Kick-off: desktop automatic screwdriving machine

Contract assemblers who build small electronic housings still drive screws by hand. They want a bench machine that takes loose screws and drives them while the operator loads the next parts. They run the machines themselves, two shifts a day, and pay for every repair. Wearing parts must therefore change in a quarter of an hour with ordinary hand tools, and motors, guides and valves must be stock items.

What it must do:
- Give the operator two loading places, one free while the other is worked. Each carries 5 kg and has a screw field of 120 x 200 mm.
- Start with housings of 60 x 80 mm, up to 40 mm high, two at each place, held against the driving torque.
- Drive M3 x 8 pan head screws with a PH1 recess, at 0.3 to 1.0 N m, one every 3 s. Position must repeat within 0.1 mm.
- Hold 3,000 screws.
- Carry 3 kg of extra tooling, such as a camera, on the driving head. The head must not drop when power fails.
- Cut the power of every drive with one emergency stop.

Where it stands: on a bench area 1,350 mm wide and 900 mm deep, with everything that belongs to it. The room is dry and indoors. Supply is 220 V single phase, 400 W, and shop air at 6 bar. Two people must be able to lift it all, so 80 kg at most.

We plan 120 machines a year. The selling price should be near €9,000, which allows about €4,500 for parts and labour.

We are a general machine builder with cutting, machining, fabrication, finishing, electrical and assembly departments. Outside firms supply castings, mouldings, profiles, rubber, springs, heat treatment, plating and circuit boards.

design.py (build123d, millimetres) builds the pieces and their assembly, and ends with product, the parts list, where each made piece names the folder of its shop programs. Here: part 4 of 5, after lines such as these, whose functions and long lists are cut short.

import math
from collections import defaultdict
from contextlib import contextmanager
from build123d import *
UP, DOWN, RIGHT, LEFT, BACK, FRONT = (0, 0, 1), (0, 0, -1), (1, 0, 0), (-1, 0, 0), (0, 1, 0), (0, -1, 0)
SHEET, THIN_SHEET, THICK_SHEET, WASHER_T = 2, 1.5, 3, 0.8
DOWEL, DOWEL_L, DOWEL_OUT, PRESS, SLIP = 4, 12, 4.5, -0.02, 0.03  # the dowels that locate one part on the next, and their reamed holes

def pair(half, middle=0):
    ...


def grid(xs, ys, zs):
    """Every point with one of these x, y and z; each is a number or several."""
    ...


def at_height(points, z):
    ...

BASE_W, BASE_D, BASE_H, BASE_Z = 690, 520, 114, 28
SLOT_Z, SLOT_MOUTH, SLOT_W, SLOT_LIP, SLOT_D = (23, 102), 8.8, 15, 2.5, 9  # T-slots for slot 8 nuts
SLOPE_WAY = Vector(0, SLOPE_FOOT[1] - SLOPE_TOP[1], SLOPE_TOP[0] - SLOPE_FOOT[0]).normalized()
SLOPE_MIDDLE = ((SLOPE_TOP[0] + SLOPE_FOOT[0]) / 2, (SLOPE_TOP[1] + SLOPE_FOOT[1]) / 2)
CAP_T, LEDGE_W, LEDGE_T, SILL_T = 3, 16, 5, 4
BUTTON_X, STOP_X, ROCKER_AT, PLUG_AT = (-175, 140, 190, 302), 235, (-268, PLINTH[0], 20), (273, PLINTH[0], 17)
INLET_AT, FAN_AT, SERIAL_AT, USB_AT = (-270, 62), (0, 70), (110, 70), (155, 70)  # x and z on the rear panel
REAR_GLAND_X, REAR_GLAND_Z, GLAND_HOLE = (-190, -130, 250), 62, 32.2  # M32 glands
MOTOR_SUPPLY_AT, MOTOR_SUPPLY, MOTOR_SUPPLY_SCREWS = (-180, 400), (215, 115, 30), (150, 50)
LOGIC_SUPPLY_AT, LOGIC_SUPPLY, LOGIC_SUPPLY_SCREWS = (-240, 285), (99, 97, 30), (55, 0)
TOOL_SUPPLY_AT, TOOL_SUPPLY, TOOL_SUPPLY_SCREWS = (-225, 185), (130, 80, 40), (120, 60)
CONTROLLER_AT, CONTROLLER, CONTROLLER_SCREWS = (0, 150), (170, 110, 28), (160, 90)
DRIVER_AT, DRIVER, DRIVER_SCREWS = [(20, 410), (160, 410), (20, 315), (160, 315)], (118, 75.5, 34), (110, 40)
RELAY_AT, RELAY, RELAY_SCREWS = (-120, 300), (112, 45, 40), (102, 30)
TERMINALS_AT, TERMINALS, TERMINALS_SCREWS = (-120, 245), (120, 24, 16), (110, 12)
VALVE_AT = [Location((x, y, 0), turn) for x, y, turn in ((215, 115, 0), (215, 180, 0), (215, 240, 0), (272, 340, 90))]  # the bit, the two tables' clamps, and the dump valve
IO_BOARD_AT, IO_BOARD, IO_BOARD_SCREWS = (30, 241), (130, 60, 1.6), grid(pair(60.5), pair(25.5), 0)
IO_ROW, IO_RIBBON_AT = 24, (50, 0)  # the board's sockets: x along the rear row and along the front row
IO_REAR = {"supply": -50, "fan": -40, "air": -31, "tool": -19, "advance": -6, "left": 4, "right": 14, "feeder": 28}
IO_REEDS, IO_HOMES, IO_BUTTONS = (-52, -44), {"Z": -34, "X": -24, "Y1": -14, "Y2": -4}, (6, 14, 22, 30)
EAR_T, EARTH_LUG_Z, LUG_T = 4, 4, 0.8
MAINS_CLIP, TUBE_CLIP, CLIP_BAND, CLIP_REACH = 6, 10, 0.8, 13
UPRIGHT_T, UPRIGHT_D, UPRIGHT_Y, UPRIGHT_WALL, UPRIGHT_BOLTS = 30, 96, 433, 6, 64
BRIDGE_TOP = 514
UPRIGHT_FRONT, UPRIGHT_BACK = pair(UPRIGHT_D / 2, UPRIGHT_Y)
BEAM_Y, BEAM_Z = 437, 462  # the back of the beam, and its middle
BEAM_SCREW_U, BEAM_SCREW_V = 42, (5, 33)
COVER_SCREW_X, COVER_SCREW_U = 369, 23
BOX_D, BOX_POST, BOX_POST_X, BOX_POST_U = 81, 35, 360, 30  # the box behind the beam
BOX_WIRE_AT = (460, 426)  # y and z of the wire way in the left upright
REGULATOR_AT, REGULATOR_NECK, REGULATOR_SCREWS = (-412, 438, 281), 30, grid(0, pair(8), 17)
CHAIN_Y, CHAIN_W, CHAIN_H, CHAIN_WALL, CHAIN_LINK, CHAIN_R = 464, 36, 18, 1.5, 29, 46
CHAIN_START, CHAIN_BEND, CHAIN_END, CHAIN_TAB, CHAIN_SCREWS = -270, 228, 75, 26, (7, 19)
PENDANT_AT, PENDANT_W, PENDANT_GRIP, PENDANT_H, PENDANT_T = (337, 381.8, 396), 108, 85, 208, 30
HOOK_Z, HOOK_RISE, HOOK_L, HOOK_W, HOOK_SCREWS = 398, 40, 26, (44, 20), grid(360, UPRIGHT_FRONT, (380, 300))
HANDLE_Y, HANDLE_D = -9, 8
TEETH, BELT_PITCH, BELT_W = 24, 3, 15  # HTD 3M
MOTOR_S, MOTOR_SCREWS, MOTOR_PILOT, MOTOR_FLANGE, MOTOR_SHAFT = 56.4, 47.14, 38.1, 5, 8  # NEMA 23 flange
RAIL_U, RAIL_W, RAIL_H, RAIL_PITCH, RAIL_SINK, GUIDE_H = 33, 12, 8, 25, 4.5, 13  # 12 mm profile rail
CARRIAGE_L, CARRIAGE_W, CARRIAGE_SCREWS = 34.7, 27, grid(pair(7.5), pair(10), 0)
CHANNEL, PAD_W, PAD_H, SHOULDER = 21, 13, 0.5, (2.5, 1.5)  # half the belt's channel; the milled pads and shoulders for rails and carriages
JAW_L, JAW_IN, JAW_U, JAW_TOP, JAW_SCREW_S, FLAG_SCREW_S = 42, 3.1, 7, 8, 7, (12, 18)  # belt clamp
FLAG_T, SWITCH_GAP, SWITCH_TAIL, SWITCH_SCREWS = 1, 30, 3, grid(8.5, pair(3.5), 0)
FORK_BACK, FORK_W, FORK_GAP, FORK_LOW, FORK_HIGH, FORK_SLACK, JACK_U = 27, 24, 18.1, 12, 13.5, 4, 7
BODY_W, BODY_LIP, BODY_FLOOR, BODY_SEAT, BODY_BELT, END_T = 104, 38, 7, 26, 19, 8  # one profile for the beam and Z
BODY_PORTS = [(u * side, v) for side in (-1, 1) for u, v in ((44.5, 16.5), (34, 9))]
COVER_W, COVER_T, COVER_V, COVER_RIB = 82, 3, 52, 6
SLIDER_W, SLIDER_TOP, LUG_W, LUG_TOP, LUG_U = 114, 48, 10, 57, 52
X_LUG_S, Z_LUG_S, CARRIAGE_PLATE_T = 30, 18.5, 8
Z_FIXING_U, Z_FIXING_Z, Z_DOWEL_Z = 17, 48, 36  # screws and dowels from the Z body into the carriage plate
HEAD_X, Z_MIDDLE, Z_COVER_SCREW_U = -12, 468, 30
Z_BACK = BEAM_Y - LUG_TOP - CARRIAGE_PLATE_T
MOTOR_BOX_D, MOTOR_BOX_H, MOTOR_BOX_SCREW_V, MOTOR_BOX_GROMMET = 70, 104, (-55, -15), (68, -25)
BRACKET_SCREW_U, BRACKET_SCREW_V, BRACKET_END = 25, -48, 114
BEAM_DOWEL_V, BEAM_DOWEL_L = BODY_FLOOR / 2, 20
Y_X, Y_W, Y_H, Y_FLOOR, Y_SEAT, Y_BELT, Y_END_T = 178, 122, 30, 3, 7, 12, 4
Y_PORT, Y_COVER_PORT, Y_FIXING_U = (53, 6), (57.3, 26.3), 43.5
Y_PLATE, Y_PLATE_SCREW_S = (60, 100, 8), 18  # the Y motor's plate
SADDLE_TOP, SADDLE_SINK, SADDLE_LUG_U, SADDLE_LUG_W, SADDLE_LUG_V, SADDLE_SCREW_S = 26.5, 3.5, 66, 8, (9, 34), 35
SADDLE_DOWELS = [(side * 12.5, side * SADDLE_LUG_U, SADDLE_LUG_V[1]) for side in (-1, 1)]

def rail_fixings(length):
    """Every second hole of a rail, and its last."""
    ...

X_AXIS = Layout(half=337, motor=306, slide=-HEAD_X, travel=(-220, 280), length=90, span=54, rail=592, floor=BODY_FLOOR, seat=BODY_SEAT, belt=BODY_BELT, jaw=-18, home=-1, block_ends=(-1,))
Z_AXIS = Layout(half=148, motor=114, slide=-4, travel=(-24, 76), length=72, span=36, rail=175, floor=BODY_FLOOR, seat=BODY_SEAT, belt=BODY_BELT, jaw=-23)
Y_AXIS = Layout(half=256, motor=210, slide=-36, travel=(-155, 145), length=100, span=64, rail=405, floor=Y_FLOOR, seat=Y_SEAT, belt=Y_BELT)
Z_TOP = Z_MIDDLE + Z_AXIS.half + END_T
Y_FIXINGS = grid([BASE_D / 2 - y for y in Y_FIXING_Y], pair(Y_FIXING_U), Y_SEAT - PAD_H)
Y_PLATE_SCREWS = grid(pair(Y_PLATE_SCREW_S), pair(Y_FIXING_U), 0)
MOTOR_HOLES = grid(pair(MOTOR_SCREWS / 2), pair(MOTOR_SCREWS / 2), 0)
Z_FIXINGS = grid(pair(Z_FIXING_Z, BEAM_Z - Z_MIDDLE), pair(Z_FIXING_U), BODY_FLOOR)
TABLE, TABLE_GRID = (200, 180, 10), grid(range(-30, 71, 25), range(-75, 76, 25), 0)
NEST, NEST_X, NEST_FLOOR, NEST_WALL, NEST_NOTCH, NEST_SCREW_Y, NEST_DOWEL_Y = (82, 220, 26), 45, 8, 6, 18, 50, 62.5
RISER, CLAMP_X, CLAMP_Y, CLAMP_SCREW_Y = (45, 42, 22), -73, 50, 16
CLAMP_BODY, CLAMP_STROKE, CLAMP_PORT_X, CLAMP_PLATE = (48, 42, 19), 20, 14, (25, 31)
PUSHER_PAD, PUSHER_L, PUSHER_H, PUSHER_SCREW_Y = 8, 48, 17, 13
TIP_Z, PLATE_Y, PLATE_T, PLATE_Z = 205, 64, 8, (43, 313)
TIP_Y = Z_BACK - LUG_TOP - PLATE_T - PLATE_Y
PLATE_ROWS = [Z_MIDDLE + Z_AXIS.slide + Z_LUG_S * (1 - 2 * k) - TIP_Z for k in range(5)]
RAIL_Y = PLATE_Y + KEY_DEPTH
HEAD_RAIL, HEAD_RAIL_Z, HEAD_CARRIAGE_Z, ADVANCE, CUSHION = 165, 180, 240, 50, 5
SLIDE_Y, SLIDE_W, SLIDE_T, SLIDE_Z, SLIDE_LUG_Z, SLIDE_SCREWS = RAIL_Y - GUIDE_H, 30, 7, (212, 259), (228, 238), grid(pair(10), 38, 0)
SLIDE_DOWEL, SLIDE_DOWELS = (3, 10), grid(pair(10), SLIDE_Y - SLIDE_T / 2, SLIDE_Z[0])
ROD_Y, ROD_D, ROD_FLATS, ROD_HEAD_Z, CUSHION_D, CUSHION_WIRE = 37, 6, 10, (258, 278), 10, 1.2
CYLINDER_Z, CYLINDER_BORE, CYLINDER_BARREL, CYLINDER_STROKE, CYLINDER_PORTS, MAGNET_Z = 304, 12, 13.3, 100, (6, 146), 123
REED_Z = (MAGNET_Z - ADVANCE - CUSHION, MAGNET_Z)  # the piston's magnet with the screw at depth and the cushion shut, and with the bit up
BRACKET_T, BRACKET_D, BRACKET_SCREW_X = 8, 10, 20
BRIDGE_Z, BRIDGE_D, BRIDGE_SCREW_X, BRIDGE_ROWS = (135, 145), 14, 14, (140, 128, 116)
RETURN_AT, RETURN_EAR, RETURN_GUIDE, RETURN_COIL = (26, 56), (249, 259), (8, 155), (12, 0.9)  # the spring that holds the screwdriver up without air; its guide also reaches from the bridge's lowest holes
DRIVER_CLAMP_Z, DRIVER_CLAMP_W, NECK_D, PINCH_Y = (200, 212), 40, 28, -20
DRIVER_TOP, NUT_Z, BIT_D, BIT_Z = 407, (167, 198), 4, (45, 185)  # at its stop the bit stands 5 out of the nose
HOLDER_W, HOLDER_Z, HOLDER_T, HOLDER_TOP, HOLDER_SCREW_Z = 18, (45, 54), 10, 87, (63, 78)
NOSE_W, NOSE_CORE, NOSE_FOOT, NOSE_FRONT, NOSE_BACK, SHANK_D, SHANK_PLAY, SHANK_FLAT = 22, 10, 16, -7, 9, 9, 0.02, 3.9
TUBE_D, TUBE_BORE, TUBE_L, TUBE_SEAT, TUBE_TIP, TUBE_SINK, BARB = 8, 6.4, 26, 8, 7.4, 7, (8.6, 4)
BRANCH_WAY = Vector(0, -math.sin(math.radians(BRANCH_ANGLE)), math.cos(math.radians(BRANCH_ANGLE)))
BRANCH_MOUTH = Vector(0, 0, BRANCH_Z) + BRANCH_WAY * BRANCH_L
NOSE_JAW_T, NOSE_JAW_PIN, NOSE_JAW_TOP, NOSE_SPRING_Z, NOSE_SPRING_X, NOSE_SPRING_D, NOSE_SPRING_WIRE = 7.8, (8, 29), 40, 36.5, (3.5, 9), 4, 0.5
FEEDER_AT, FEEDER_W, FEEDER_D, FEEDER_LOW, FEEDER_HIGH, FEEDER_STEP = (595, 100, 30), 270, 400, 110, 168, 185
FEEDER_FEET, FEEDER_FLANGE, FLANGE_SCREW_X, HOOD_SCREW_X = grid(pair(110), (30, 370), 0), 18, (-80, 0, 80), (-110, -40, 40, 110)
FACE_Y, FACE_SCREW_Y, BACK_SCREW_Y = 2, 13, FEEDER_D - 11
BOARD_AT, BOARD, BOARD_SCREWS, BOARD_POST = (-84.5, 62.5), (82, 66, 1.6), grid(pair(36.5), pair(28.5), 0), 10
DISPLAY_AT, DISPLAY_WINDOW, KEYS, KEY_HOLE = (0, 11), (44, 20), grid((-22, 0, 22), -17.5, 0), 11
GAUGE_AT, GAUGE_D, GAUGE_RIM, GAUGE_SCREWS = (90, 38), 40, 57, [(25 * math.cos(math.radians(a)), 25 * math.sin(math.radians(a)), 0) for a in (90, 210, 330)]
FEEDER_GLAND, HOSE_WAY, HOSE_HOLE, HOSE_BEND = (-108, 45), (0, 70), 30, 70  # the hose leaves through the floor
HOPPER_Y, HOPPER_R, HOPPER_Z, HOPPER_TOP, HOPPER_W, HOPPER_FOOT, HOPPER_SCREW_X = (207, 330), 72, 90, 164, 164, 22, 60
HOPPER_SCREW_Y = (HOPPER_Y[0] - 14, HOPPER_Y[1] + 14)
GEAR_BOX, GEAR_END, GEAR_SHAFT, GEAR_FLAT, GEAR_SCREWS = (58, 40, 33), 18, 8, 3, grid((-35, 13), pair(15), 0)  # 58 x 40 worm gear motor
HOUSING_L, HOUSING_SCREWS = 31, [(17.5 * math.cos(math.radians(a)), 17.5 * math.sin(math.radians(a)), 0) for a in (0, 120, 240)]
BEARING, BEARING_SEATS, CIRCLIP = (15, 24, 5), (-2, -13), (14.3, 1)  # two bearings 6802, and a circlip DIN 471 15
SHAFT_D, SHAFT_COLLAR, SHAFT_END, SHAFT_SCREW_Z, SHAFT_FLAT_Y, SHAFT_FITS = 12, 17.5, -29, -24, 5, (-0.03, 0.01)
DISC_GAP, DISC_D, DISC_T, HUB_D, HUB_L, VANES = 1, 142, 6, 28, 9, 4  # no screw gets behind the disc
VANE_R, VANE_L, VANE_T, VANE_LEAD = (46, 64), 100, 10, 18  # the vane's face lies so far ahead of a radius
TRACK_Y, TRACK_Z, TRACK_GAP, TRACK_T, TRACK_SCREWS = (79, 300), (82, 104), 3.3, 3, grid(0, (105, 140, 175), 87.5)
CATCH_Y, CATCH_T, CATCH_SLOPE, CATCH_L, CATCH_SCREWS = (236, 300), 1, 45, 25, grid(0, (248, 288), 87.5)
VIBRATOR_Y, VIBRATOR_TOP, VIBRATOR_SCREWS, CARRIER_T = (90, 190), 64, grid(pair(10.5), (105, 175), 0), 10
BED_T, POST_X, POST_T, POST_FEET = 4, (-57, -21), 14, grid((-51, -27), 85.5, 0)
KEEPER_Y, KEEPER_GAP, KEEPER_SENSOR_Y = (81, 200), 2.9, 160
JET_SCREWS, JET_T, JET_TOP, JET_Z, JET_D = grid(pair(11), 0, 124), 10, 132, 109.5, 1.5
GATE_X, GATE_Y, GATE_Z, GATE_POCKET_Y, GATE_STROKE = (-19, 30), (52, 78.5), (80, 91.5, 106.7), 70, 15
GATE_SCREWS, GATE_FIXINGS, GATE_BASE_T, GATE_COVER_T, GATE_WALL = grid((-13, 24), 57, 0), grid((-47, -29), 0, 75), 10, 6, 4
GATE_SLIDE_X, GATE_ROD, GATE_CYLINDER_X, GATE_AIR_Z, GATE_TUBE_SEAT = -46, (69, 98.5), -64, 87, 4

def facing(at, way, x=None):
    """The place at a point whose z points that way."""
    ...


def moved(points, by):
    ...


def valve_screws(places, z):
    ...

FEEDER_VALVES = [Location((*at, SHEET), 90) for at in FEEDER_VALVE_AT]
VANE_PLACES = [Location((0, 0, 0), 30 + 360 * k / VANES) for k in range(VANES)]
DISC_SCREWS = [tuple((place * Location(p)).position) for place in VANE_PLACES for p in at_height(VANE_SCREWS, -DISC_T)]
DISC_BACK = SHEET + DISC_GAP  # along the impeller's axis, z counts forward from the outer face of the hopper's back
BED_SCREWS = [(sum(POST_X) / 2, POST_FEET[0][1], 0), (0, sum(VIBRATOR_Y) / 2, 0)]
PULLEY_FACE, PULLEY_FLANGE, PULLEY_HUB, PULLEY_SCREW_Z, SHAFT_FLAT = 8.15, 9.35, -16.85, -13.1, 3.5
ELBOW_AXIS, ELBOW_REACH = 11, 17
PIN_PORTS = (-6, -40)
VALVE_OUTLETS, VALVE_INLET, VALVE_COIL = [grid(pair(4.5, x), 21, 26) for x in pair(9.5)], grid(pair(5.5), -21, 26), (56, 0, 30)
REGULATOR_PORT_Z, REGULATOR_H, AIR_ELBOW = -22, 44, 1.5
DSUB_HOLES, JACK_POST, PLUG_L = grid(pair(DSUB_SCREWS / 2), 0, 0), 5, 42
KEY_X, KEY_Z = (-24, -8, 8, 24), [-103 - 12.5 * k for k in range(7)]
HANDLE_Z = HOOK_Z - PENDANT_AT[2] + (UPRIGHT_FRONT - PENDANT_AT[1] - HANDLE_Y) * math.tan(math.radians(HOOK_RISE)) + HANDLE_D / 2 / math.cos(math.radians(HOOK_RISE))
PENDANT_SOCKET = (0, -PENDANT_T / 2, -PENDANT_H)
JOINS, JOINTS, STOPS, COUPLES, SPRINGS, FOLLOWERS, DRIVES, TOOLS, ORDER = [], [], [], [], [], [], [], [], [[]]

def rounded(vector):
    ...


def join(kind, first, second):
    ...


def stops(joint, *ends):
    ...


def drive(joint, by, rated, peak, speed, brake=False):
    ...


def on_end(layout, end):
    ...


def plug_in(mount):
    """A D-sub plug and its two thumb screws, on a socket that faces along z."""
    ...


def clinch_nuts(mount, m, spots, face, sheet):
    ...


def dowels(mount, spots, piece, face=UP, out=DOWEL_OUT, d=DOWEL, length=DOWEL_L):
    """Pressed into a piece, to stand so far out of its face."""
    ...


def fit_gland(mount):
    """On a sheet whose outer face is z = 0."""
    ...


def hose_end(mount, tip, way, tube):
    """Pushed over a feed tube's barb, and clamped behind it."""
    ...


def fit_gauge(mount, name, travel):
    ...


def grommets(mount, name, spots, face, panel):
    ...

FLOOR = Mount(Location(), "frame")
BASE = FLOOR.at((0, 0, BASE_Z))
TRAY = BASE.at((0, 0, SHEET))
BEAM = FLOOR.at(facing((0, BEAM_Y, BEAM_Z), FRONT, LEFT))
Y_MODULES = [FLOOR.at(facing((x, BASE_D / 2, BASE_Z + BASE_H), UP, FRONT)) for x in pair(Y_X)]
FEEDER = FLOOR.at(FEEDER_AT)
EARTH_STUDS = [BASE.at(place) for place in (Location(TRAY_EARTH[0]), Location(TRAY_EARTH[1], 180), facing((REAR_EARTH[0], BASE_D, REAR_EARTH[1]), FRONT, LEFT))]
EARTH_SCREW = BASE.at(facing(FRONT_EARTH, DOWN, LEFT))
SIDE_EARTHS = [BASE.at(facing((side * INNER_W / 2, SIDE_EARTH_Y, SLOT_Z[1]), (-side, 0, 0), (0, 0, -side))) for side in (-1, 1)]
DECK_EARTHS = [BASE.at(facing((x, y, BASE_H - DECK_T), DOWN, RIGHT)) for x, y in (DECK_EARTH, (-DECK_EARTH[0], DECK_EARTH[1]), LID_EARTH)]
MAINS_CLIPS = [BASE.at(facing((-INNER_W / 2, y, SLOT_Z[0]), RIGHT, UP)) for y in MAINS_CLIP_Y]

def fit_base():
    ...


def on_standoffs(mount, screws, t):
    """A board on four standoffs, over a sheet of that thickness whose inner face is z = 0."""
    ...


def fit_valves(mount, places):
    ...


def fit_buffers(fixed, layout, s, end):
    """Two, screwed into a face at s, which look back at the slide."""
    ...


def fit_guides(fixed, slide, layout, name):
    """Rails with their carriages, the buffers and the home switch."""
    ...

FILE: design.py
def fit_axis(fixed, joint, layout, name, sense, after=None):
    """Builds a belt axis on its body, and gives the slide's mount. The joint counts along s, or against it."""
    span = sorted(sense * (s - layout.slide) for s in layout.travel)
    slide = fixed.joint(joint, "slide", (layout.slide, 0, layout.seat), (sense, 0, 0), range=span, **({"after": after} if after else {})).at((layout.slide, 0, 0))
    flat = layout is Y_AXIS
    fit_guides(fixed, slide, layout, name)

    face = -Y_PLATE[2] if flat else 0
    if flat:
        fixed.put("Y motor plate", [(layout.motor, 0, face)], DOWN)
        fixed.screw("Button", 4, 12, moved(Y_PLATE_SCREWS, (layout.motor, 0, Y_SEAT - PAD_H)))
    rotor = fixed.joint(f"{joint} pulley", "hinge", (layout.motor, 0, layout.belt), UP)
    with fixed.group(f"{joint} motor", DOWN, 40):
        motor = fixed.step(fixed.add(f"{name} motor", [(layout.motor, 0, face)]) + rotor.add(f"{name} motor shaft", [(layout.motor, 0, face)]))
        pulley = rotor.put("Pulley", [(layout.motor, 0, layout.belt)], UP, 30)
        rotor.screw("Set", 4, 4, [(layout.motor + SHAFT_FLAT + 4, 0, layout.belt + PULLEY_SCREW_Z)], RIGHT, locked=True)
    fixed.screw("Cap", 4, 10, moved(MOTOR_HOLES, (layout.motor, 0, face - MOTOR_FLANGE)), DOWN)

    fork = fixed.at((layout.idler, 0, layout.belt))
    wheel = fork.joint(f"{joint} idler", "hinge", (0, 0, 0), UP)
    clamp = slide.at((layout.jaw, 0, layout.belt))
    with fixed.group(f"{joint} belt", path=[fixed.way((3.5, 0, 0)), fixed.way((0, 0, 40))]):  # clamped on the bench, and laid over the pulley with the fork slack
        cheeks = fork.put("Idler fork")
        idler = fork.step(wheel.add("Idler") + fork.add("Idler sleeve"), RIGHT, 30)[:1]
        join("press", fork.put("Dowel 5x24", [(0, 0, 0.75 - FORK_LOW)], UP, 30), cheeks)
        belt = fork.put(f"{name} belt", in_place="threaded")
        with slide.group(f"{joint} slider", UP, 20):
            bearer = slide.put("Y saddle" if flat else f"{name} slider")
            dowels(slide, SADDLE_DOWELS if flat else grid(0, pair(LUG_U), LUG_TOP), bearer)
        with clamp.group(f"{joint} jaw", DOWN, 20):
            jaw = clamp.put("Belt jaw")
            flag = clamp.at(facing((0, 0, 0), (0, 0, layout.home), (layout.home, 0, 0)))
            flag.put("Home flag", way=FRONT, travel=10)
            flag.screw("Button", 3, 4, grid(FLAG_SCREW_S, JAW_IN - FLAG_T, 0), FRONT)
        slide.screw("Cap", 3, 10 if flat else 20, at_height(layout.jaw_screws, SADDLE_TOP - SADDLE_SINK if flat else SLIDER_TOP - 7.5), locked=True)
    slide.screw("Cap", 3, 6 if flat else 8, at_height(layout.carriage_screws, SADDLE_TOP - SADDLE_SINK if flat else SLIDER_TOP - 4))

    plates = {"X": ("Beam end plate", "Beam end plate"), "Y": ("Y rear plate", "Y front plate"), "Z": ("Z bottom plate", "Z top plate")}[name]
    for end, plate in zip((-1, 1), plates):
        out = (end, 0, 0)
        cap = fixed.put(plate, on_end(layout, end), out, 20)
        if layout is X_AXIS:  # one dowel lies in the beam, the plate and the upright
            dowels(fixed, [(end * (layout.half + END_T), 0, BEAM_DOWEL_V)], cap, out, UPRIGHT_WALL, length=BEAM_DOWEL_L)
        if flat:
            fixed.screw("Button", 4, 10, grid(end * (layout.half + Y_END_T), pair(Y_PORT[0]), Y_PORT[1]), out)
        else:
            fixed.screw("Cap", 4, 10, [(end * (layout.half + END_T - 4.3), u, v) for u, v in BODY_PORTS], out)
        if end not in layout.block_ends:
            fit_buffers(fixed, layout, end * layout.half, end)
    fixed.screw("Cap", 4, 16 if flat else 20, grid(-layout.half - (Y_END_T if flat else END_T), pair(JACK_U), layout.belt), LEFT, locked=True)

    COUPLES.append({"follows": rotor.body, "drive": joint, "ratio": -sense * 360 / (TEETH * BELT_PITCH), "between": pulley + jaw, "belt": belt[0]})
    COUPLES.append({"follows": wheel.body, "drive": rotor.body, "between": idler + pulley, "belt": belt[0]})
    drive(joint, motor, *AXIS_DRIVES[name], brake=layout is Z_AXIS)  # the brake holds 87 N; head and payload weigh 52
    return slide


# Force in N, steady and peak, and speed in mm/s: the motor's torque at speed, and held, over the pulley's radius
AXIS_DRIVES = {"X": (83, 165, 500), "Y": (52, 105, 500), "Z": (70, 105, 300)}


def fit_y_module(module, side, turn):
    joint = f"{side} table"
    with module.group(f"{side} Y module", UP, 90):
        module.put("Y body")
        slide = fit_axis(module, joint, Y_AXIS, "Y", -1)
    module.screw("Button", 4, 16, Y_FIXINGS)
    module.put("Y cover")
    for end in (-1, 1):
        module.screw("Button", 3, 10, grid(end * (Y_AXIS.half + Y_END_T), pair(Y_COVER_PORT[0]), Y_COVER_PORT[1]), (end, 0, 0))

    table, top = slide.at(Location((0, 0, SADDLE_LUG_V[1]), turn)), TABLE[2]
    with table.group(f"{side} table", UP, 30):
        plate = table.put("Table")
        join("press", table.put("Dowel 6x16", grid(NEST_X, pair(NEST_DOWEL_Y), 0), UP, 20), plate)
    table.screw("Cap", 4, 12, grid(pair(SADDLE_LUG_U), pair(SADDLE_SCREW_S), top - 4.5))
    table.put("Nest", [(NEST_X, 0, top)], UP, 20)
    table.screw("Cap", 5, 12, grid(NEST_X, pair(NEST_SCREW_Y), top + NEST_FLOOR - 5.2))
    table.put("Clamp riser", grid(CLAMP_X, pair(CLAMP_Y), top), UP, 30)
    TOOLS.append({"on": plate[0], "at": table.point(0, 0, top), "payload_kg": 5})
    ports = []
    for end, name in ((1, "first"), (-1, "second")):
        cylinder = table.at(facing((CLAMP_X, -end * CLAMP_Y, top + RISER[2] + CLAMP_BODY[2] / 2), (0, 0, end), RIGHT))
        rods = cylinder.joint(f"{side} {name} clamp", "slide", (0, 0, 0), RIGHT, range=[0, CLAMP_STROKE])
        with table.group(rods.body, UP, 30):
            unit = cylinder.step(cylinder.add("Clamp cylinder") + rods.add("Clamp rods"))
            rods.put("Pusher", [facing((CLAMP_PLATE[1], 0, 0), (0, 0, end), RIGHT)], RIGHT, 20)
            rods.screw("Cap", 3, 12, grid(CLAMP_PLATE[1] + PUSHER_PAD, pair(PUSHER_SCREW_Y), 0), RIGHT)
            elbows = [facing(p, BACK, (-4, 0, 3 * end) if side == "left" else (0, 0, end)) for p in grid(pair(CLAMP_PORT_X), CLAMP_BODY[1] / 2, 0)]
            cylinder.put("Clamp flow control", elbows, BACK, 10)
        screws = grid(CLAMP_X, pair(CLAMP_SCREW_Y, -end * CLAMP_Y), top + RISER[2] + CLAMP_BODY[2])
        if (side, name) == ("right", "second"):  # leads the tubes forward, past the pendant
            table.put("Tube clip", [Location(screws[1], 180)], UP, 15)
            screws[1] = moved(screws, (0, 0, 2 * CLIP_BAND))[1]
        table.screw("Cap", 4, 50, screws)
        stops(rods.body, (0, *unit), (CLAMP_STROKE, *unit))
        drive(rods.body, unit, 66, 94, 100)
        ports += [cylinder.at(place) for place in elbows]
    return ports

def fit_bridge():
    outer, inner = BASE_W / 2 + UPRIGHT_T, BASE_W / 2 + UPRIGHT_WALL
    with BASE.group("bridge", UP, 130):
        BEAM.put("Beam")
        slide = fit_axis(BEAM, "x", X_AXIS, "X", -1, {"z": 40})  # Z lifts first, so that the nose clears the nests
        for side, name in ((-1, "Left upright"), (1, "Right upright")):
            post = BASE.put(name, [(side * BASE_W / 2, UPRIGHT_Y, 0)], (side, 0, 0), 20)
            if side < 0:
                grommets(FLOOR, "Upright grommet", [(-BASE_W / 2, *BOX_WIRE_AT)], RIGHT, post)
            FLOOR.screw("Cap", 5, 12, grid(side * inner, [BEAM_Y - v for v in BEAM_SCREW_V], pair(BEAM_SCREW_U, BEAM_Z)), (side, 0, 0))
    for side in (-1, 1):
        BASE.screw("Cap", 6, 14, grid(side * inner, pair(UPRIGHT_BOLTS / 2, UPRIGHT_Y), SLOT_Z), (side, 0, 0))
    posts = pair(outer - UPRIGHT_T / 2)
    FLOOR.put("Upright cap", grid(posts, UPRIGHT_Y, BRIDGE_TOP - CAP_T))
    FLOOR.screw("Countersunk", 3, 8, grid(posts, pair((UPRIGHT_D - UPRIGHT_WALL) / 2 - 0.5, UPRIGHT_Y), BRIDGE_TOP))
    BEAM.put("Beam cover", [(0, 0, COVER_V)], UP, 20)
    BEAM.screw("Countersunk", 3, 8, grid(pair(COVER_SCREW_X), pair(COVER_SCREW_U), COVER_V + COVER_T))
    FLOOR.fit("Standoff M4x35", grid(pair(BOX_POST_X), UPRIGHT_BACK, pair(BOX_POST_U, BEAM_Z)), BACK)
    with FLOOR.group("beam box", BACK, 90):
        box = FLOOR.put("Beam box", [(0, BEAM_Y, BEAM_Z)])
        clinch_nuts(FLOOR, 4, grid([CHAIN_START - x for x in CHAIN_SCREWS], CHAIN_Y, BRIDGE_TOP - SHEET), DOWN, box)
    FLOOR.screw("Button", 4, 8, grid(pair(BOX_POST_X), BEAM_Y + BOX_D, pair(BOX_POST_U, BEAM_Z)), BACK)
    with slide.group("carriage plate", UP, 20):
        dowels(slide, grid(0, pair(Z_DOWEL_Z), LUG_TOP + CARRIAGE_PLATE_T), slide.put("Carriage plate", [(0, 0, LUG_TOP)]))
    slide.screw("Cap", 4, 10, grid(pair(X_LUG_S), pair(LUG_U), LUG_TOP + CARRIAGE_PLATE_T - 4.3))


Z_MODULE = FLOOR.at(facing((HEAD_X, Z_BACK, Z_MIDDLE), FRONT, UP), "x")


def fit_z_module():
    module, top = Z_MODULE, Z_AXIS.half + END_T
    with module.group("Z module", UP, 80):
        module.put("Z body")
        fit_axis(module, "z", Z_AXIS, "Z", 1)
        with module.group("Z motor cover", DOWN, 80):
            grommets(module, "Small grommet", [(MOTOR_BOX_GROMMET[0], -BODY_W / 2, MOTOR_BOX_GROMMET[1])], FRONT, module.put("Z motor cover"))
        for side in (-1, 1):
            module.screw("Button", 3, 8, grid(top - END_T / 2, side * BODY_W / 2, MOTOR_BOX_SCREW_V), (0, side, 0))
    module.screw("Button", 4, 14, Z_FIXINGS)
    module.put("Z cover", [(0, 0, COVER_V)], UP, 20)
    module.screw("Countersunk", 3, 8, grid(pair(top - END_T / 2), pair(Z_COVER_SCREW_U), COVER_V + COVER_T))

    roof = FLOOR.at((HEAD_X, Z_BACK, Z_TOP), "x")
    with roof.group("chain bracket", UP, 20):
        bracket = roof.put("Chain bracket")
        clinch_nuts(roof, 4, grid([CHAIN_END - HEAD_X - x for x in CHAIN_SCREWS], CHAIN_Y - Z_BACK, SHEET), UP, bracket)
    roof.screw("Button", 4, 8, grid(pair(BRACKET_SCREW_U), -BRACKET_SCREW_V, SHEET))
    FLOOR.put("Cable chain", [(0, CHAIN_Y, 0)], in_place="threaded")  # laid on the beam box and bent up to the bracket
    FLOOR.screw("Button", 4, 6, grid([CHAIN_START - x for x in CHAIN_SCREWS], CHAIN_Y, BRIDGE_TOP + CHAIN_WALL))
    FLOOR.at(body="x").screw("Button", 4, 6, grid([CHAIN_END - x for x in CHAIN_SCREWS], CHAIN_Y, Z_TOP - CHAIN_WALL), DOWN)


HEAD = FLOOR.at((HEAD_X, TIP_Y, TIP_Z), "z")


def fit_nose():
    body = HEAD.put("Nose body")
    tube = HEAD.fit("Feed tube", [BRANCH_MOUTH - BRANCH_WAY * TUBE_SEAT], BRANCH_WAY, 12)
    join("glue", tube, body)
    for name, turn in (("right jaw", 0), ("left jaw", 180)):
        side = HEAD.at(Location((0, 0, 0), turn))
        jaw = side.joint(name, "hinge", (NOSE_JAW_PIN[0], 0, NOSE_JAW_PIN[1]), FRONT, range=[0, 8])
        spring = side.fit("Jaw spring", [(NOSE_SPRING_X[0], 0, NOSE_SPRING_Z)], RIGHT, 12)
        piece = jaw.put("Nose jaw", way=RIGHT, travel=12)
        join("press", HEAD.put("Spring pin 2x16", [facing((NOSE_JAW_PIN[0] * (-1 if turn else 1), NOSE_BACK, NOSE_JAW_PIN[1]), FRONT)], BACK, 18), body)
        SPRINGS.append({"copy": spring[0], "from": ["z", side.point(NOSE_SPRING_X[0], 0, NOSE_SPRING_Z)], "to": [name, side.point(NOSE_SPRING_X[1], 0, NOSE_SPRING_Z)]})
        FOLLOWERS.append({"joint": name, "between": piece + ["Bit-1"], "toward": -1})
        stops(name, (0, piece[0], body[0]))
    return tube


def fit_head():
    plunger = HEAD.joint("advance", "slide", (0, ROD_Y, CYLINDER_Z), DOWN, range=[0, ADVANCE])
    slide = plunger.joint("cushion", "slide", (0, ROD_Y, SLIDE_LUG_Z[0]), UP, range=[0, CUSHION])
    spindle = slide.joint("spindle", "hinge", (0, 0, NUT_Z[0]), DOWN)
    with HEAD.group("head", FRONT, 30):
        HEAD.put("Head plate")
        HEAD.fit("Head rail", [(0, RAIL_Y, HEAD_RAIL_Z)], FRONT, 20, UP)
        HEAD.screw("Cap", 3, 8, grid(0, RAIL_Y - RAIL_H + RAIL_SINK, [HEAD_RAIL_Z + s for s in rail_fixings(HEAD_RAIL)]), FRONT)
        slide.put("Head carriage", [facing((0, RAIL_Y, HEAD_CARRIAGE_Z), FRONT, UP)], UP, 50)
        with HEAD.group("driver slide", FRONT, 30):
            lug = slide.put("Driver slide")
            dowels(slide, SLIDE_DOWELS, lug, DOWN, DOWEL_OUT, *SLIDE_DOWEL)
            clamp = slide.put("Driver clamp", way=DOWN, travel=10)
            slide.screw("Cap", 4, 12, at_height(SLIDE_SCREWS, DRIVER_CLAMP_Z[0] + 5.5), DOWN)
        slide.screw("Cap", 3, 10, [(u, SLIDE_Y - SLIDE_T, HEAD_CARRIAGE_Z + s) for s, u, _ in CARRIAGE_SCREWS], FRONT)
        spring = plunger.put("Cushion spring", [(0, ROD_Y, SLIDE_LUG_Z[1])], UP, 30)
        push_rod = plunger.put("Push rod", [(0, ROD_Y, 0)], UP, 45)
        clip = plunger.put("E-clip", [Location((0, ROD_Y, SLIDE_LUG_Z[0] - 0.7), 90)], FRONT, 15)
        join("snap", clip, push_rod)
        with HEAD.group("cylinder", UP, 60):
            cylinder = HEAD.at((0, ROD_Y, CYLINDER_Z))
            HEAD.put("Cylinder bracket")
            unit, reeds = cylinder.add("Round cylinder") + plunger.add("Round cylinder rod", [(0, ROD_Y, CYLINDER_Z)]), cylinder.add("Reed switch", grid(0, 0, REED_Z))
            HEAD.step(unit + reeds, UP, 45)
            cylinder.fit("Nose nut M16", [(0, 0, -BRACKET_T)], DOWN, 35)
            plunger.put("Thin nut M6", [(0, ROD_Y, ROD_HEAD_Z[1])], DOWN, 20)
            cylinder.put("Flow control", [facing(p, LEFT, (0, -3, 4)) for p in grid(-10, 0, CYLINDER_PORTS)], LEFT, 10)
        HEAD.screw("Cap", 4, 16, grid(pair(BRACKET_SCREW_X), PLATE_Y - BRACKET_D, CYLINDER_Z - BRACKET_T / 2), FRONT)
        with HEAD.group("depth stop", DOWN, 45):  # the guide goes up through the slide's ear
            bridge = HEAD.put("Stop bridge")
            join("press", HEAD.put("Return guide", [(*RETURN_AT, BRIDGE_Z[0])], UP, 15), bridge)
            lift = HEAD.put("Return spring", [(*RETURN_AT, BRIDGE_Z[1])], UP, RETURN_GUIDE[1])
            depth = HEAD.screw("Set", 4, 25, [(0, ROD_Y, DRIVER_CLAMP_Z[0] - ADVANCE - 25)], DOWN)
            HEAD.fit("Nut M4", [(0, ROD_Y, BRIDGE_Z[0])], DOWN, 15)
        HEAD.screw("Cap", 4, 20, grid(pair(BRIDGE_SCREW_X), PLATE_Y - BRIDGE_D, BRIDGE_ROWS[0]), FRONT)
        HEAD.put("Nose holder", way=FRONT, travel=20)
        HEAD.screw("Cap", 4, 16, grid(0, RAIL_Y - HOLDER_T, HOLDER_SCREW_Z), FRONT)
        with HEAD.group("nose", path=[[0, 0, -20], [0, -40, 0]]):
            tube = fit_nose()
        HEAD.screw("Set", 3, 4, [(SHANK_FLAT + 4, 0, sum(HOLDER_Z) / 2)], RIGHT, locked=True)
        hose_end(HEAD, BRANCH_MOUTH + BRANCH_WAY * (TUBE_L - TUBE_SEAT), BRANCH_WAY, tube)
        tool = [copy for part in ("gearbox", "shell", "ring nut", "lever", "switch", "boot") for copy in slide.add(f"Screwdriver {part}")] + spindle.add("Screwdriver spindle") + spindle.add("Bit")
        HEAD.step(tool, UP, 190)
        slide.screw("Cap", 4, 20, [(11, PINCH_Y, sum(DRIVER_CLAMP_Z) / 2)], RIGHT)
    HEAD.screw("Cap", 4, 10, grid(pair(LUG_U), PLATE_Y + 4.3, PLATE_ROWS[:2]), FRONT)
    join("clamp", clamp, tool[:1])
    SPRINGS.append({"copy": spring[0], "from": ["cushion", HEAD.point(0, ROD_Y, SLIDE_LUG_Z[1])], "to": ["advance", HEAD.point(0, ROD_Y, ROD_HEAD_Z[0])]})
    SPRINGS.append({"copy": lift[0], "from": ["z", HEAD.point(*RETURN_AT, BRIDGE_Z[1])], "to": ["cushion", HEAD.point(*RETURN_AT, RETURN_EAR[0])]})
    stops("advance", (0, *unit), (ADVANCE, clamp[0], depth[0]))  # the slide stops here; the rod goes on by the cushion's 5 mm
    stops("cushion", (0, lug[0], clip[0]), (CUSHION, lug[0], push_rod[0]))
    drive("advance", unit, 48, 68, 250)  # less than Z holds, so that the bit can't lift the head
    drive("spindle", [tool[0], tool[-2]], 0.3, 1.2, 6000)  # running down, and where the clutch lets go
    TOOLS.append({"on": "Nose body-1", "at": HEAD.point(0, 0, 0), "payload_kg": 3})


REGULATOR = FLOOR.at(REGULATOR_AT)
REGULATOR_ELBOWS = [REGULATOR.at(facing((0, side * 20, REGULATOR_PORT_Z), (0, side, 0), DOWN)) for side in (-1, 1)]
PENDANT = FLOOR.at(PENDANT_AT, "pendant")


def fit_regulator():
    wall = -BASE_W / 2 - UPRIGHT_T - REGULATOR_AT[0]
    REGULATOR.put("Regulator bracket", way=LEFT, travel=20)
    REGULATOR.screw("Button", 4, 8, moved(REGULATOR_SCREWS, (wall - THICK_SHEET, 0, 0)), LEFT)
    with REGULATOR.group("regulator", DOWN, 50):
        REGULATOR.put("Regulator body")
        REGULATOR.put("Regulator bowl", [(0, 0, -REGULATOR_H)], DOWN, 10)
        fit_gauge(REGULATOR.at(facing((-44, 0, REGULATOR_PORT_Z), LEFT, FRONT)), "Line", 15)
        for elbow in REGULATOR_ELBOWS:
            elbow.put("Large elbow", travel=12)
    REGULATOR.put("Regulator ring", [(0, 0, THICK_SHEET)], UP, 45)


def fit_pendant():
    rise = math.radians(HOOK_RISE)
    FLOOR.put("Pendant hook", [(PENDANT_AT[0], UPRIGHT_FRONT, HOOK_Z)], FRONT, 20)
    FLOOR.screw("Countersunk", 3, 8, moved(HOOK_SCREWS, (0, -THICK_SHEET, 0)), FRONT)
    off = (0, -math.cos(rise), math.sin(rise))
    FLOOR.joint("pendant", "slide", moved([PENDANT_AT], (0, HANDLE_Y, HANDLE_Z))[0], off, range=[0, 45], loose=True)
    keys = grid(KEY_X, 0, KEY_Z)
    middle = (KEY_X[1], 0, KEY_Z[1])
    colours = {"wide": [(0, 0, -87)], "grey": grid(pair(24), 0, -87) + [k for k in keys if k[0] < KEY_X[3] and k[2] <= KEY_Z[3]], "orange": [middle], "red": [(KEY_X[3], 0, KEY_Z[2])],
               "blue": [k for k in keys if k[0] == KEY_X[3] and k[2] != KEY_Z[2]], "dark": [k for k in keys if k[0] < KEY_X[3] and k[2] > KEY_Z[3] and k != middle]}
    with FLOOR.group("pendant", off, 45):
        parts = [copy for part in ("shell", "screen", "handle") for copy in PENDANT.add(f"Pendant {part}")]
        PENDANT.step(parts + [copy for colour, spots in colours.items() for copy in PENDANT.add(f"Pendant {colour} key", spots)])
        plug_in(PENDANT.at(facing(PENDANT_SOCKET, DOWN, RIGHT)))
    plug_in(BASE.at(facing(PLUG_AT, FRONT, RIGHT)).at((0, 0, 1 + JACK_POST)))


def fit_hopper():
    trough = FEEDER.put("Hopper trough")
    for name, way in (("Hopper front", FRONT), ("Hopper back", BACK)):
        join("weld", FEEDER.put(name, way=way, travel=10), trough)
    rotor = IMPELLER.joint("impeller", "hinge", (0, 0, 0), UP)
    with IMPELLER.group("impeller drive", DOWN, 30):
        housing = IMPELLER.put("Bearing housing")
        bearing = lambda z: IMPELLER.step(IMPELLER.add("Bearing outer ring", [(0, 0, z)]) + rotor.add("Bearing inner ring", [(0, 0, z)]), DOWN, 30)
        with IMPELLER.group("impeller shaft", UP, 32):  # the front bearing is pressed on by its inner ring, and into the housing by its outer ring
            shaft = rotor.put("Impeller shaft")
            front = bearing(BEARING_SEATS[0])
        rear = bearing(BEARING_SEATS[1])  # pressed by both rings at once, with the shaft's nose on the anvil
        for outer, inner in (front, rear):
            join("press", [outer], housing)
            join("press", [inner], shaft)
        join("snap", rotor.put("Circlip 15", [(0, 0, BEARING_SEATS[1] - BEARING[2] - CIRCLIP[1])], DOWN, 15), shaft)
        unit = IMPELLER.step(IMPELLER.add("Gear motor", [(0, 0, -HOUSING_L)]) + rotor.add("Gear motor shaft", [(0, 0, -HOUSING_L)]), DOWN, 20)
        IMPELLER.screw("Cap", 4, 20, at_height(GEAR_SCREWS, 15 - HOUSING_L), locked=True)
        rotor.screw("Set", 4, 4, [(0, GEAR_FLAT + 4, SHAFT_SCREW_Z)], BACK, locked=True)
    IMPELLER.put("Countersunk screw M3x8 with thread lock", at_height(HOUSING_SCREWS, SHEET), path=[[0, -30, 0], [0, 0, 120]])
    disc = rotor.at((0, 0, DISC_BACK + DISC_T))
    with FEEDER.group("impeller", path=[[0, -DISC_T - HUB_L - 0.5, 0], [0, 0, 150]]):
        disc.put("Impeller disc")
        vanes = disc.put("Impeller vane", VANE_PLACES, UP, 10)
        disc.screw("Countersunk", 4, 16, DISC_SCREWS, DOWN, locked=True)
        for wiper, vane in zip(disc.put("Wiper", VANE_PLACES, UP, VANE_L + 5), vanes):
            join("glue", [wiper], [vane])
    disc.screw("Set", 5, 8, [(0, SHAFT_FLAT_Y + 8, HUB_L / 2 + 0.3)], BACK, locked=True)
    drive("impeller", unit, 1.8, 1.9, 144)  # the board's current limit sets the peak


IMPELLER = FEEDER.at(facing((0, HOPPER_Y[1] + SHEET, HOPPER_Z), FRONT, RIGHT))
JET_ELBOW = FEEDER.at(facing((0, HOPPER_Y[0] + JET_T / 2, JET_TOP), UP, FRONT))
GATE_CYLINDER = FEEDER.at(facing((GATE_CYLINDER_X, *GATE_ROD), RIGHT, DOWN))
GATE_ELBOWS = [GATE_CYLINDER.at(facing(p, RIGHT, BACK)) for p in grid(7, 0, PIN_PORTS)] + [FEEDER.at(facing((GATE_STROKE, GATE_Y[0], GATE_AIR_Z), FRONT, DOWN))]
GATE_OUTLET = (GATE_STROKE, GATE_POCKET_Y, GATE_Z[0] + GATE_TUBE_SEAT - TUBE_L)
SENSORS = [(0, KEEPER_SENSOR_Y, TRACK_Z[1] + KEEPER_GAP), (0, GATE_POCKET_Y, GATE_Z[2])]


def fit_escapement():
    slide = FEEDER.joint("escapement", "slide", (GATE_SLIDE_X, *GATE_ROD), RIGHT, range=[0, GATE_STROKE])
    FEEDER.put("Escapement base")
    with FEEDER.group("escapement outlet", UP, 30):
        outlet, tube = FEEDER.put("Escapement outlet"), FEEDER.put("Feed tube", [facing((*GATE_OUTLET[:2], GATE_OUTLET[2] + TUBE_L), DOWN)], DOWN, 10)
        join("glue", tube, outlet)
    hose_end(FEEDER, GATE_OUTLET, DOWN, tube)
    unit = FEEDER.step(GATE_CYLINDER.add("Pin cylinder") + GATE_CYLINDER.at(body="escapement").add("Pin cylinder rod"), LEFT, 30)
    GATE_CYLINDER.put("Nose nut M8", [(0, 0, GATE_WALL)], UP, 25)
    slide.put("Thin nut M4", [facing((GATE_SLIDE_X, *GATE_ROD), LEFT)], RIGHT, 10)  # sets the pocket in line with the slot
    slide.put("Escapement slide", path=[[10, 0, 0], [0, 0, 20]])
    FEEDER.put("Escapement body", way=RIGHT, travel=45)
    FEEDER.put("Escapement cover", travel=10)
    FEEDER.screw("Cap", 4, 40, at_height(GATE_SCREWS, GATE_Z[2] + GATE_COVER_T), locked=True)
    for elbow in GATE_ELBOWS:
        elbow.put("Flow control", travel=10)
    stops("escapement", (0, *unit), (GATE_STROKE, *unit))
    drive("escapement", unit, 33, 47, 150)


def fit_track():
    outer = TRACK_GAP / 2 + TRACK_T
    FEEDER.put("Track bed")
    FEEDER.put("Vibrator", travel=10)
    FEEDER.put("Escapement post", travel=10)
    FEEDER.screw("Countersunk", 4, 12, at_height(BED_SCREWS, SHEET), DOWN, locked=True)
    FEEDER.put("Track carrier", travel=10)
    FEEDER.screw("Cap", 4, 16, at_height(VIBRATOR_SCREWS, VIBRATOR_TOP + CARRIER_T), locked=True)
    FEEDER.put("Track strip", grid((-outer, TRACK_GAP / 2), 0, 0), UP, 20)
    FEEDER.put("Track keeper", travel=30)
    FEEDER.put("Track spacer", way=DOWN, travel=15)
    FEEDER.put("Catch plate", [Location((0, sum(CATCH_Y) / 2, 0), turn) for turn in (0, 180)], UP, 30)
    for screws, head, nut in ((TRACK_SCREWS, THIN_SHEET, 0), (CATCH_SCREWS, CATCH_T, CATCH_T)):
        FEEDER.screw("Cap", 3, 16, moved(screws, (outer + head, 0, 0)), RIGHT)
        FEEDER.fit("Lock nut M3", moved(screws, (-outer - nut, 0, 0)), LEFT, 10)
    with FEEDER.group("escapement", FRONT, 30):
        fit_escapement()
    FEEDER.fit("Washer M4", moved(GATE_FIXINGS, (0, GATE_Y[0], 0)), FRONT, 10)
    FEEDER.screw("Cap", 4, 40, moved(GATE_FIXINGS, (0, GATE_Y[0] - WASHER_T, 0)), FRONT, locked=True)
    FEEDER.fit("Screw sensor", SENSORS, UP, 10)
    FEEDER.fit("Sensor nut", [(x, y, z + t) for (x, y, z), t in zip(SENSORS, (THIN_SHEET, GATE_COVER_T))], UP, 16, BACK)


def fit_feeder_face():
    face = FEEDER.put("Feeder face")
    join("press", FEEDER.put("Hard clinch nut M3", grid(FLANGE_SCREW_X, FACE_SCREW_Y, SHEET + THIN_SHEET), path=[[0, 0, 6], [0, 20, 0]]), face)
    gauge = FEEDER.at(facing((GAUGE_AT[0], FACE_Y, GAUGE_AT[1]), FRONT, RIGHT))
    fit_gauge(gauge, "Panel", 45)
    gauge.screw("Button", 3, 6, at_height(GAUGE_SCREWS, 1))
    gauge.fit("Nut M3", at_height(GAUGE_SCREWS, -THIN_SHEET), DOWN, 10)
    inside = FEEDER.at(facing((BOARD_AT[0], FACE_Y + THIN_SHEET, BOARD_AT[1]), BACK, LEFT))
    parts = FEEDER.at(facing((BOARD_AT[0], FACE_Y + THIN_SHEET + BOARD_POST, BOARD_AT[1]), FRONT, RIGHT))
    with on_standoffs(inside, BOARD_SCREWS, THIN_SHEET), FEEDER.group("feeder board", BACK, 30):
        bare = parts.put("Feeder board", [(0, 0, -BOARD[2])])
        join("solder", parts.put("Display", [(*DISPLAY_AT, 0)], UP, 10) + parts.put("Key", KEYS, UP, 10), bare)


def fit_feeder():
    shell = FEEDER.put("Feeder shell")
    clinch_nuts(FEEDER, 4, grid(pair(HOPPER_SCREW_X), HOPPER_SCREW_Y, 0), DOWN, shell)
    clinch_nuts(FEEDER, 3, valve_screws(FEEDER_VALVES, 0), DOWN, shell)
    FEEDER.put("Feeder foot", FEEDER_FEET, DOWN, 10)
    FEEDER.screw("Cap", 5, 20, at_height(FEEDER_FEET, -12), DOWN)
    FEEDER.fit("Nut M5", at_height(FEEDER_FEET, SHEET), UP, 10)
    fit_valves(FEEDER, FEEDER_VALVES)
    grommets(FEEDER, "Hose grommet", [(*HOSE_WAY, SHEET)], UP, shell)
    with FEEDER.group("hopper", UP, 170):
        fit_hopper()
    FEEDER.screw("Button", 4, 6, grid(pair(HOPPER_SCREW_X), HOPPER_SCREW_Y, 2 * SHEET), locked=True)
    with FEEDER.group("track", UP, 170):
        fit_track()
    FEEDER.screw("Button", 4, 12, VIBRATOR_SCREWS + POST_FEET, DOWN, locked=True)
    with FEEDER.group("jet", UP, 60):
        FEEDER.put("Jet block", [(0, HOPPER_Y[0], 0)])
        JET_ELBOW.put("Flow control", travel=10)
    FEEDER.screw("Button", 3, 10, moved(JET_SCREWS, (0, HOPPER_Y[0] - SHEET, 0)), FRONT, locked=True)
    with FEEDER.group("feeder face", FRONT, 60):
        fit_feeder_face()
    with FEEDER.group("feeder back", BACK, 30):
        back = FEEDER.put("Feeder back")
        clinch_nuts(FEEDER, 3, grid(FLANGE_SCREW_X, BACK_SCREW_Y, 2 * SHEET), UP, back)
        clinch_nuts(FEEDER, 3, grid(HOOD_SCREW_X, BACK_SCREW_Y, FEEDER_HIGH - 2 * SHEET), DOWN, back)
        fit_gland(FEEDER.at(facing((FEEDER_GLAND[0], FEEDER_D, FEEDER_GLAND[1]), BACK, LEFT)))
    FEEDER.screw("Button", 3, 6, grid(FLANGE_SCREW_X, (FACE_SCREW_Y, BACK_SCREW_Y), 0), DOWN)
    with FEEDER.group("feeder hood", UP, 80):
        hood = FEEDER.put("Feeder hood")
        collar = FEEDER.put("Filling collar", travel=10)
        join("weld", collar, hood)
        join("weld", FEEDER.put("Filling grate", travel=20), collar)
    FEEDER.screw("Button", 3, 6, grid(HOOD_SCREW_X, BACK_SCREW_Y, FEEDER_HIGH))


fit_base()
CLAMP_PORTS = [fit_y_module(module, side, turn) for module, side, turn in zip(Y_MODULES, ("left", "right"), (90, -90))]
fit_bridge()
fit_z_module()
fit_head()
fit_regulator()
fit_pendant()
with FEEDER.group("feeder", RIGHT, 60):
    fit_feeder()


# ---------------------------------------------------------------- Cables and hoses

BLACK, GREY, EARTH, CLEAR_TUBE, WRAP = "black rubber", "grey rubber", "#9bb52d plastic", "#e4e6e6 plastic", "#dcdee0 plastic"
LIVE, NEUTRAL = "#7a4a2a plastic", "#2f66c0 plastic"
POLES = ((1, "red plastic"), (-1, "black plastic"))


def cable(d, finish, *route):
    """A cable through points; a name among them is the body that the following points move with."""
    body, points = "frame", []
    for item in route:
        if isinstance(item, str):
            body = item
        else:
            points.append((body, Vector(item)))
    legs = [b - a for (_, a), (_, b) in zip(points, points[1:])]
    ways = [(a.normalized() + b.normalized()).normalized() for a, b in zip(legs[:1] + legs, legs + legs[-1:])]
    return {"d": d, "finish": finish, "through": [[body, rounded(p), rounded(way)] for (body, p), way in zip(points, ways)]}


def beside(route, a, b, across=UP):
    """The same route, so far across and so far aside, for a cable that runs in a bundle."""
    points, across, result = [Vector(p) for p in route if not isinstance(p, str)], Vector(across), []
    for item in route:
        if isinstance(item, str):
            result.append(item)
            continue
        k = len([p for p in result if not isinstance(p, str)])
        way = (points[min(k + 1, len(points) - 1)] - points[max(k - 1, 0)]).normalized()
        across = (across - way * across.dot(way)).normalized()
        result.append(points[k] + across * a + way.cross(across) * b)
    return result


def rise(p, z):
    """Leaves a terminal upward and levels off at that height."""
    return [p, (p[0], p[1], z - 18)]


def terminal(at, size, x=0):
    """A place in the row of terminals of a unit on the tray."""
    return TRAY.point(at[0] + x, at[1] - size[1] / 2 + 4.5, size[2] * 0.6)


def supply_terminal(at, size, y=0):
    return TRAY.point(at[0] + size[0] / 2 - 8, at[1] + y, 14)


def link(d, finish, start, end, z=88, *between):
    """A wire that arches from one terminal on the tray to another."""
    middle = (Vector(start) + Vector(end)) / 2
    return cable(d, finish, *rise(start, z), *(between or [(middle.X, middle.Y, z)]), *rise(end, z)[::-1])


def valve_port(k, port):
    return TRAY.at(VALVE_AT[k]).point(*port)


def board_port(x, y=-IO_ROW):
    return TRAY.point(IO_BOARD_AT[0] + x, IO_BOARD_AT[1] + y, BOARD_POST + 8)


def rear_port(name):
    return board_port(IO_REAR[name], IO_ROW)


def out_of(mount, scale=1):
    """The first points of a tube in an elbow."""
    return [mount.point((ELBOW_REACH + s) * scale, 0, ELBOW_AXIS * scale) for s in (-4, 6)]


def through_rear(k, a=0, b=0):
    """Outward through a gland of the rear panel."""
    return [BASE.point(REAR_GLAND_X[k] + a, BASE_D + y, REAR_GLAND_Z + b) for y in (-22, 5, 42)]


def earth_lug(mount, high=EARTH_LUG_Z):
    return [mount.point(0, y, high + z) for y, z in ((13, 1.8), (26, 5))]

def base_wiring():
    strip, relay = lambda x: terminal(TERMINALS_AT, TERMINALS, x), lambda x: terminal(RELAY_AT, RELAY, x)
    controller, driver = lambda x: terminal(CONTROLLER_AT, CONTROLLER, x), lambda k, x: terminal(DRIVER_AT[k], DRIVER, x)
    motor_supply, logic_supply = lambda y: supply_terminal(MOTOR_SUPPLY_AT, MOTOR_SUPPLY, y), lambda y: supply_terminal(LOGIC_SUPPLY_AT, LOGIC_SUPPLY, y)
    inlet, tool_supply = lambda x, z: BASE.point(INLET_AT[0] + x, BASE_D - 30, INLET_AT[1] + z), lambda x: terminal(TOOL_SUPPLY_AT, TOOL_SUPPLY, x)
    behind = lambda x, depth: BASE.point(*(Vector(x, *SLOPE_MIDDLE) - SLOPE_WAY * depth))
    stop = lambda x, z: [BASE.point(*(Vector(STOP_X + x, *SLOPE_MIDDLE) - SLOPE_WAY * depth + Vector(0, SLOPE_WAY.Z, -SLOPE_WAY.Y) * z)) for depth in (34, 48)]

    def rocker(x, z):
        """From a receptacle on the mains switch, up over the foot member."""
        x, y, high = ROCKER_AT[0] + x, 2 if z > 0 else 6, ROCKER_AT[2] + z
        return [BASE.point(x, ROCKER_AT[1] + 36, high), BASE.point(x, y, high + 6), BASE.point(x, y + 3, 38 + z / 3), BASE.point(x, 30, 46 + z / 3)]

    def clipped(off):
        return [clip.point(CLIP_REACH + off, y, MAINS_CLIP / 2 + CLIP_BAND) for clip in MAINS_CLIPS[::-1] for y in (-14, 14)]

    def to_strip(x, *route):
        return cable(2.5, EARTH, *route, *rise(strip(x), 84)[::-1])

    wires = [
        *[cable(2.6, colour, inlet(7 * side, 3), (-270 + 5 * side, 464, 92), (-302, 380, 80 + 2 * side), *clipped(1.4 * side), (-290, 62, 72 + 2 * side), *rocker(0, 5.5 * side)[::-1])
          for side, colour in ((1, LIVE), (-1, NEUTRAL))],
        *[cable(2.6, colour, *rocker(10, 5.5 * side), (-235, 110, 84 + 2 * side), (-172, 205, 86 + 2 * side), *rise(strip(-42 + 3 * side), 88)[::-1]) for side, colour in ((1, LIVE), (-1, NEUTRAL))],
        cable(2.5, EARTH, inlet(0, 7), (-275, 474, 96), (-298, 462, 68), *earth_lug(EARTH_STUDS[0])[::-1]),
        to_strip(0, *earth_lug(EARTH_STUDS[1]), (-298, 338, 68), (-200, 262, 78)),
        to_strip(6, *earth_lug(EARTH_SCREW, LUG_T), (-70, 90, 98), (-110, 180, 86)),
        to_strip(12, *earth_lug(EARTH_STUDS[2]), (-232, 490, 74), (-215, 400, 76), (-130, 272, 86)),
        to_strip(18, *earth_lug(SIDE_EARTHS[0], LUG_T), (-285, 410, 104), (-240, 360, 98), (-125, 274, 90)),
        to_strip(24, *earth_lug(DECK_EARTHS[1], LUG_T), (-275, 430, 112), (-235, 375, 101), (-118, 275, 92)),
        to_strip(30, *earth_lug(DECK_EARTHS[2], LUG_T), (-30, 440, 112), (-62, 385, 100), (-86, 278, 92)),  # with slack to lift the lid
        to_strip(36, *earth_lug(DECK_EARTHS[0], LUG_T), (262, 430, 112), (200, 375, 102), (-55, 272, 92)),
        to_strip(42, *earth_lug(SIDE_EARTHS[1], LUG_T), (285, 410, 104), (220, 360, 99), (-50, 266, 88)),
        link(4, BLACK, strip(-31), logic_supply(-25), 80), link(4, LIVE, strip(-24), relay(-40), 84),
        link(2.6, LIVE, relay(-33), motor_supply(-40), 96), link(4, BLACK, strip(-17), motor_supply(-28), 100),
        link(2.6, LIVE, relay(-26), tool_supply(45), 98), link(4, BLACK, strip(-10), tool_supply(35), 92),
        link(3, "red plastic", logic_supply(10), relay(-12), 92), link(3, "red plastic", relay(-5), rear_port("supply"), 98), link(3, "red plastic", relay(2), driver(3, -30), 102),
        link(3, "red plastic", logic_supply(20), controller(-68), 104), link(3, GREY, relay(40), controller(42), 96),
        link(3, GREY, rear_port("tool"), tool_supply(20), 102), link(6, GREY, board_port(*IO_RIBBON_AT), controller(0), 92),
        *[cable(1.6, colour, *moved([*rise(rear_port("fan"), 96), (-30, 330, 96), (-44, 470, 90), BASE.point(FAN_AT[0] - 30, BASE_D - 14, FAN_AT[1] - 10)], (side, side, side))) for side, colour in POLES],
        cable(4, GREY, *rise(controller(66), 84), (130, 80, 72), (225, 62, 72), (266, 30, 68), (273, -2, 62), BASE.point(PLUG_AT[0], PLUG_AT[1] + 9, PLUG_AT[2])),
        cable(4, GREY, *rise(controller(50), 100), (85, 180, 100), (105, 450, 98), BASE.point(SERIAL_AT[0], BASE_D - 7, SERIAL_AT[1])),
        cable(4, BLACK, *rise(controller(58), 104), (100, 180, 104), (150, 450, 100), BASE.point(USB_AT[0], BASE_D - 16, USB_AT[1])),
        *[cable(3, GREY, *stop(3.5 * side, 3), (232 + 3 * side, 45, 80), (200, 110, 92 + 2 * side), (-70, 250, 98 + 2 * side), *rise(relay(18 + 4 * side), 98)[::-1]) for side in (-1, 1)],
        cable(3, GREY, behind(BUTTON_X[2] + 4.75, 37), behind(BUTTON_X[2] + 4.75, 48), (193, 35, 66), (172, 95, 70), (120, 140, 88), (-62, 246, 94), *rise(relay(31), 96)[::-1]),
    ]
    for k in range(4):
        wires += [link(4, "red plastic", motor_supply(10 + 8 * k), driver(k, -40), 94 + 2 * k), link(3, GREY, controller(-40 + 16 * k), driver(k, -20), 86 + 3 * k)]
    for k, x in enumerate(BUTTON_X):
        wires.append(cable(3, GREY, behind(x, 37), behind(x, 48), (x * 0.97, 35, 70), (x * 0.85, 95, 72), (x * 0.45, 170, 84), *rise(board_port(IO_BUTTONS[k]), 86)[::-1]))
    for k, name in enumerate(("advance", "left", "right", "air")):
        wires.append(link(3, BLACK, rear_port(name), valve_port(k, VALVE_COIL), 92))
    for k, module in enumerate(Y_MODULES):
        socket, lead = lambda s: module.point(Y_AXIS.motor - s, 0, -56.5), lambda v: module.point(*Y_AXIS.switch_lead[:2], v)
        wires.append(cable(5, BLACK, socket(33), socket(55), (socket(0)[0] * 0.7, 200, 92), (driver(k + 1, 30)[0] - 10, driver(k + 1, 30)[1] - 30, 90), *rise(driver(k + 1, 30), 88)[::-1]))
        wires.append(cable(3, GREY, lead(Y_FLOOR), lead(-22), (lead(0)[0] * 0.9, 125, 100), (lead(0)[0] * 0.4, 190, 96), *rise(board_port(IO_HOMES[f"Y{k + 1}"]), 92)[::-1]))
    down = [(-328, 460, 425), (-349, 460, 425), (-362, 458, 405), (-362, 455, 375), (-362, 436, 140), (-361, 433, 108), (-343, 433, 90), (-305, 433, 90), (-220, 400, 94)]
    wires.append(cable(5, BLACK, BEAM.point(X_AXIS.motor - 33, 0, -68.5), (-252, 502, 455), (-250, 485, 430), (-285, 463, 424), *beside(down, 0, 2), (10, 350, 92), *rise(driver(0, 30), 88)[::-1]))
    wires.append(cable(3, GREY, BEAM.point(*X_AXIS.switch_lead), BEAM.point(*X_AXIS.switch_lead[:2], -6), (245, 456, 445), (180, 458, 422), (120, 457, 420), (-170, 456, 420), (-230, 456, 420), (-288, 456, 424), *beside(down, 0, -3), (-50, 215, 94), *rise(board_port(IO_HOMES["X"]), 90)[::-1]))
    return wires


TRUNK = [(-170, 605, 94), (-255, 612, 115), (-355, 565, 200), (-400, 522, 303), (-413, 500, 396), (-402, 478, 497), (-362, 466, 531), (-305, CHAIN_Y, 524)]
CHAIN_LOW, CHAIN_TOP = BRIDGE_TOP + CHAIN_H / 2, Z_TOP - CHAIN_H / 2
CHAIN_WAY = [*grid((CHAIN_START, CHAIN_START + 30, CHAIN_BEND - 60, CHAIN_BEND - 30), CHAIN_Y, CHAIN_LOW), "x",
             *[(CHAIN_BEND + (CHAIN_R - 1) * math.sin(a), CHAIN_Y, CHAIN_LOW + CHAIN_R - (CHAIN_R - 1) * math.cos(a)) for a in (k * math.pi / 4 for k in range(5))],
             *grid((CHAIN_BEND - 30, CHAIN_END + 30, CHAIN_END), CHAIN_Y, CHAIN_TOP)]
ARCH = ["x", (20, 478, 607), (-16, 483, 598), (-54, 477, 592), (-82, 448, 592), (-85, 412, 606), (-74, 380, 632), (-52, 336, 665), "z", (-36, 301, 728), (-32, 268, 752)]
Z_LOOP = [(45, CHAIN_Y, 606), (32, CHAIN_Y, 582), (58, 462, 562), (100, 450, 570), (114, 424, 562), (88, 400, 542), (58, 397, 536), (36, 397, 536)]
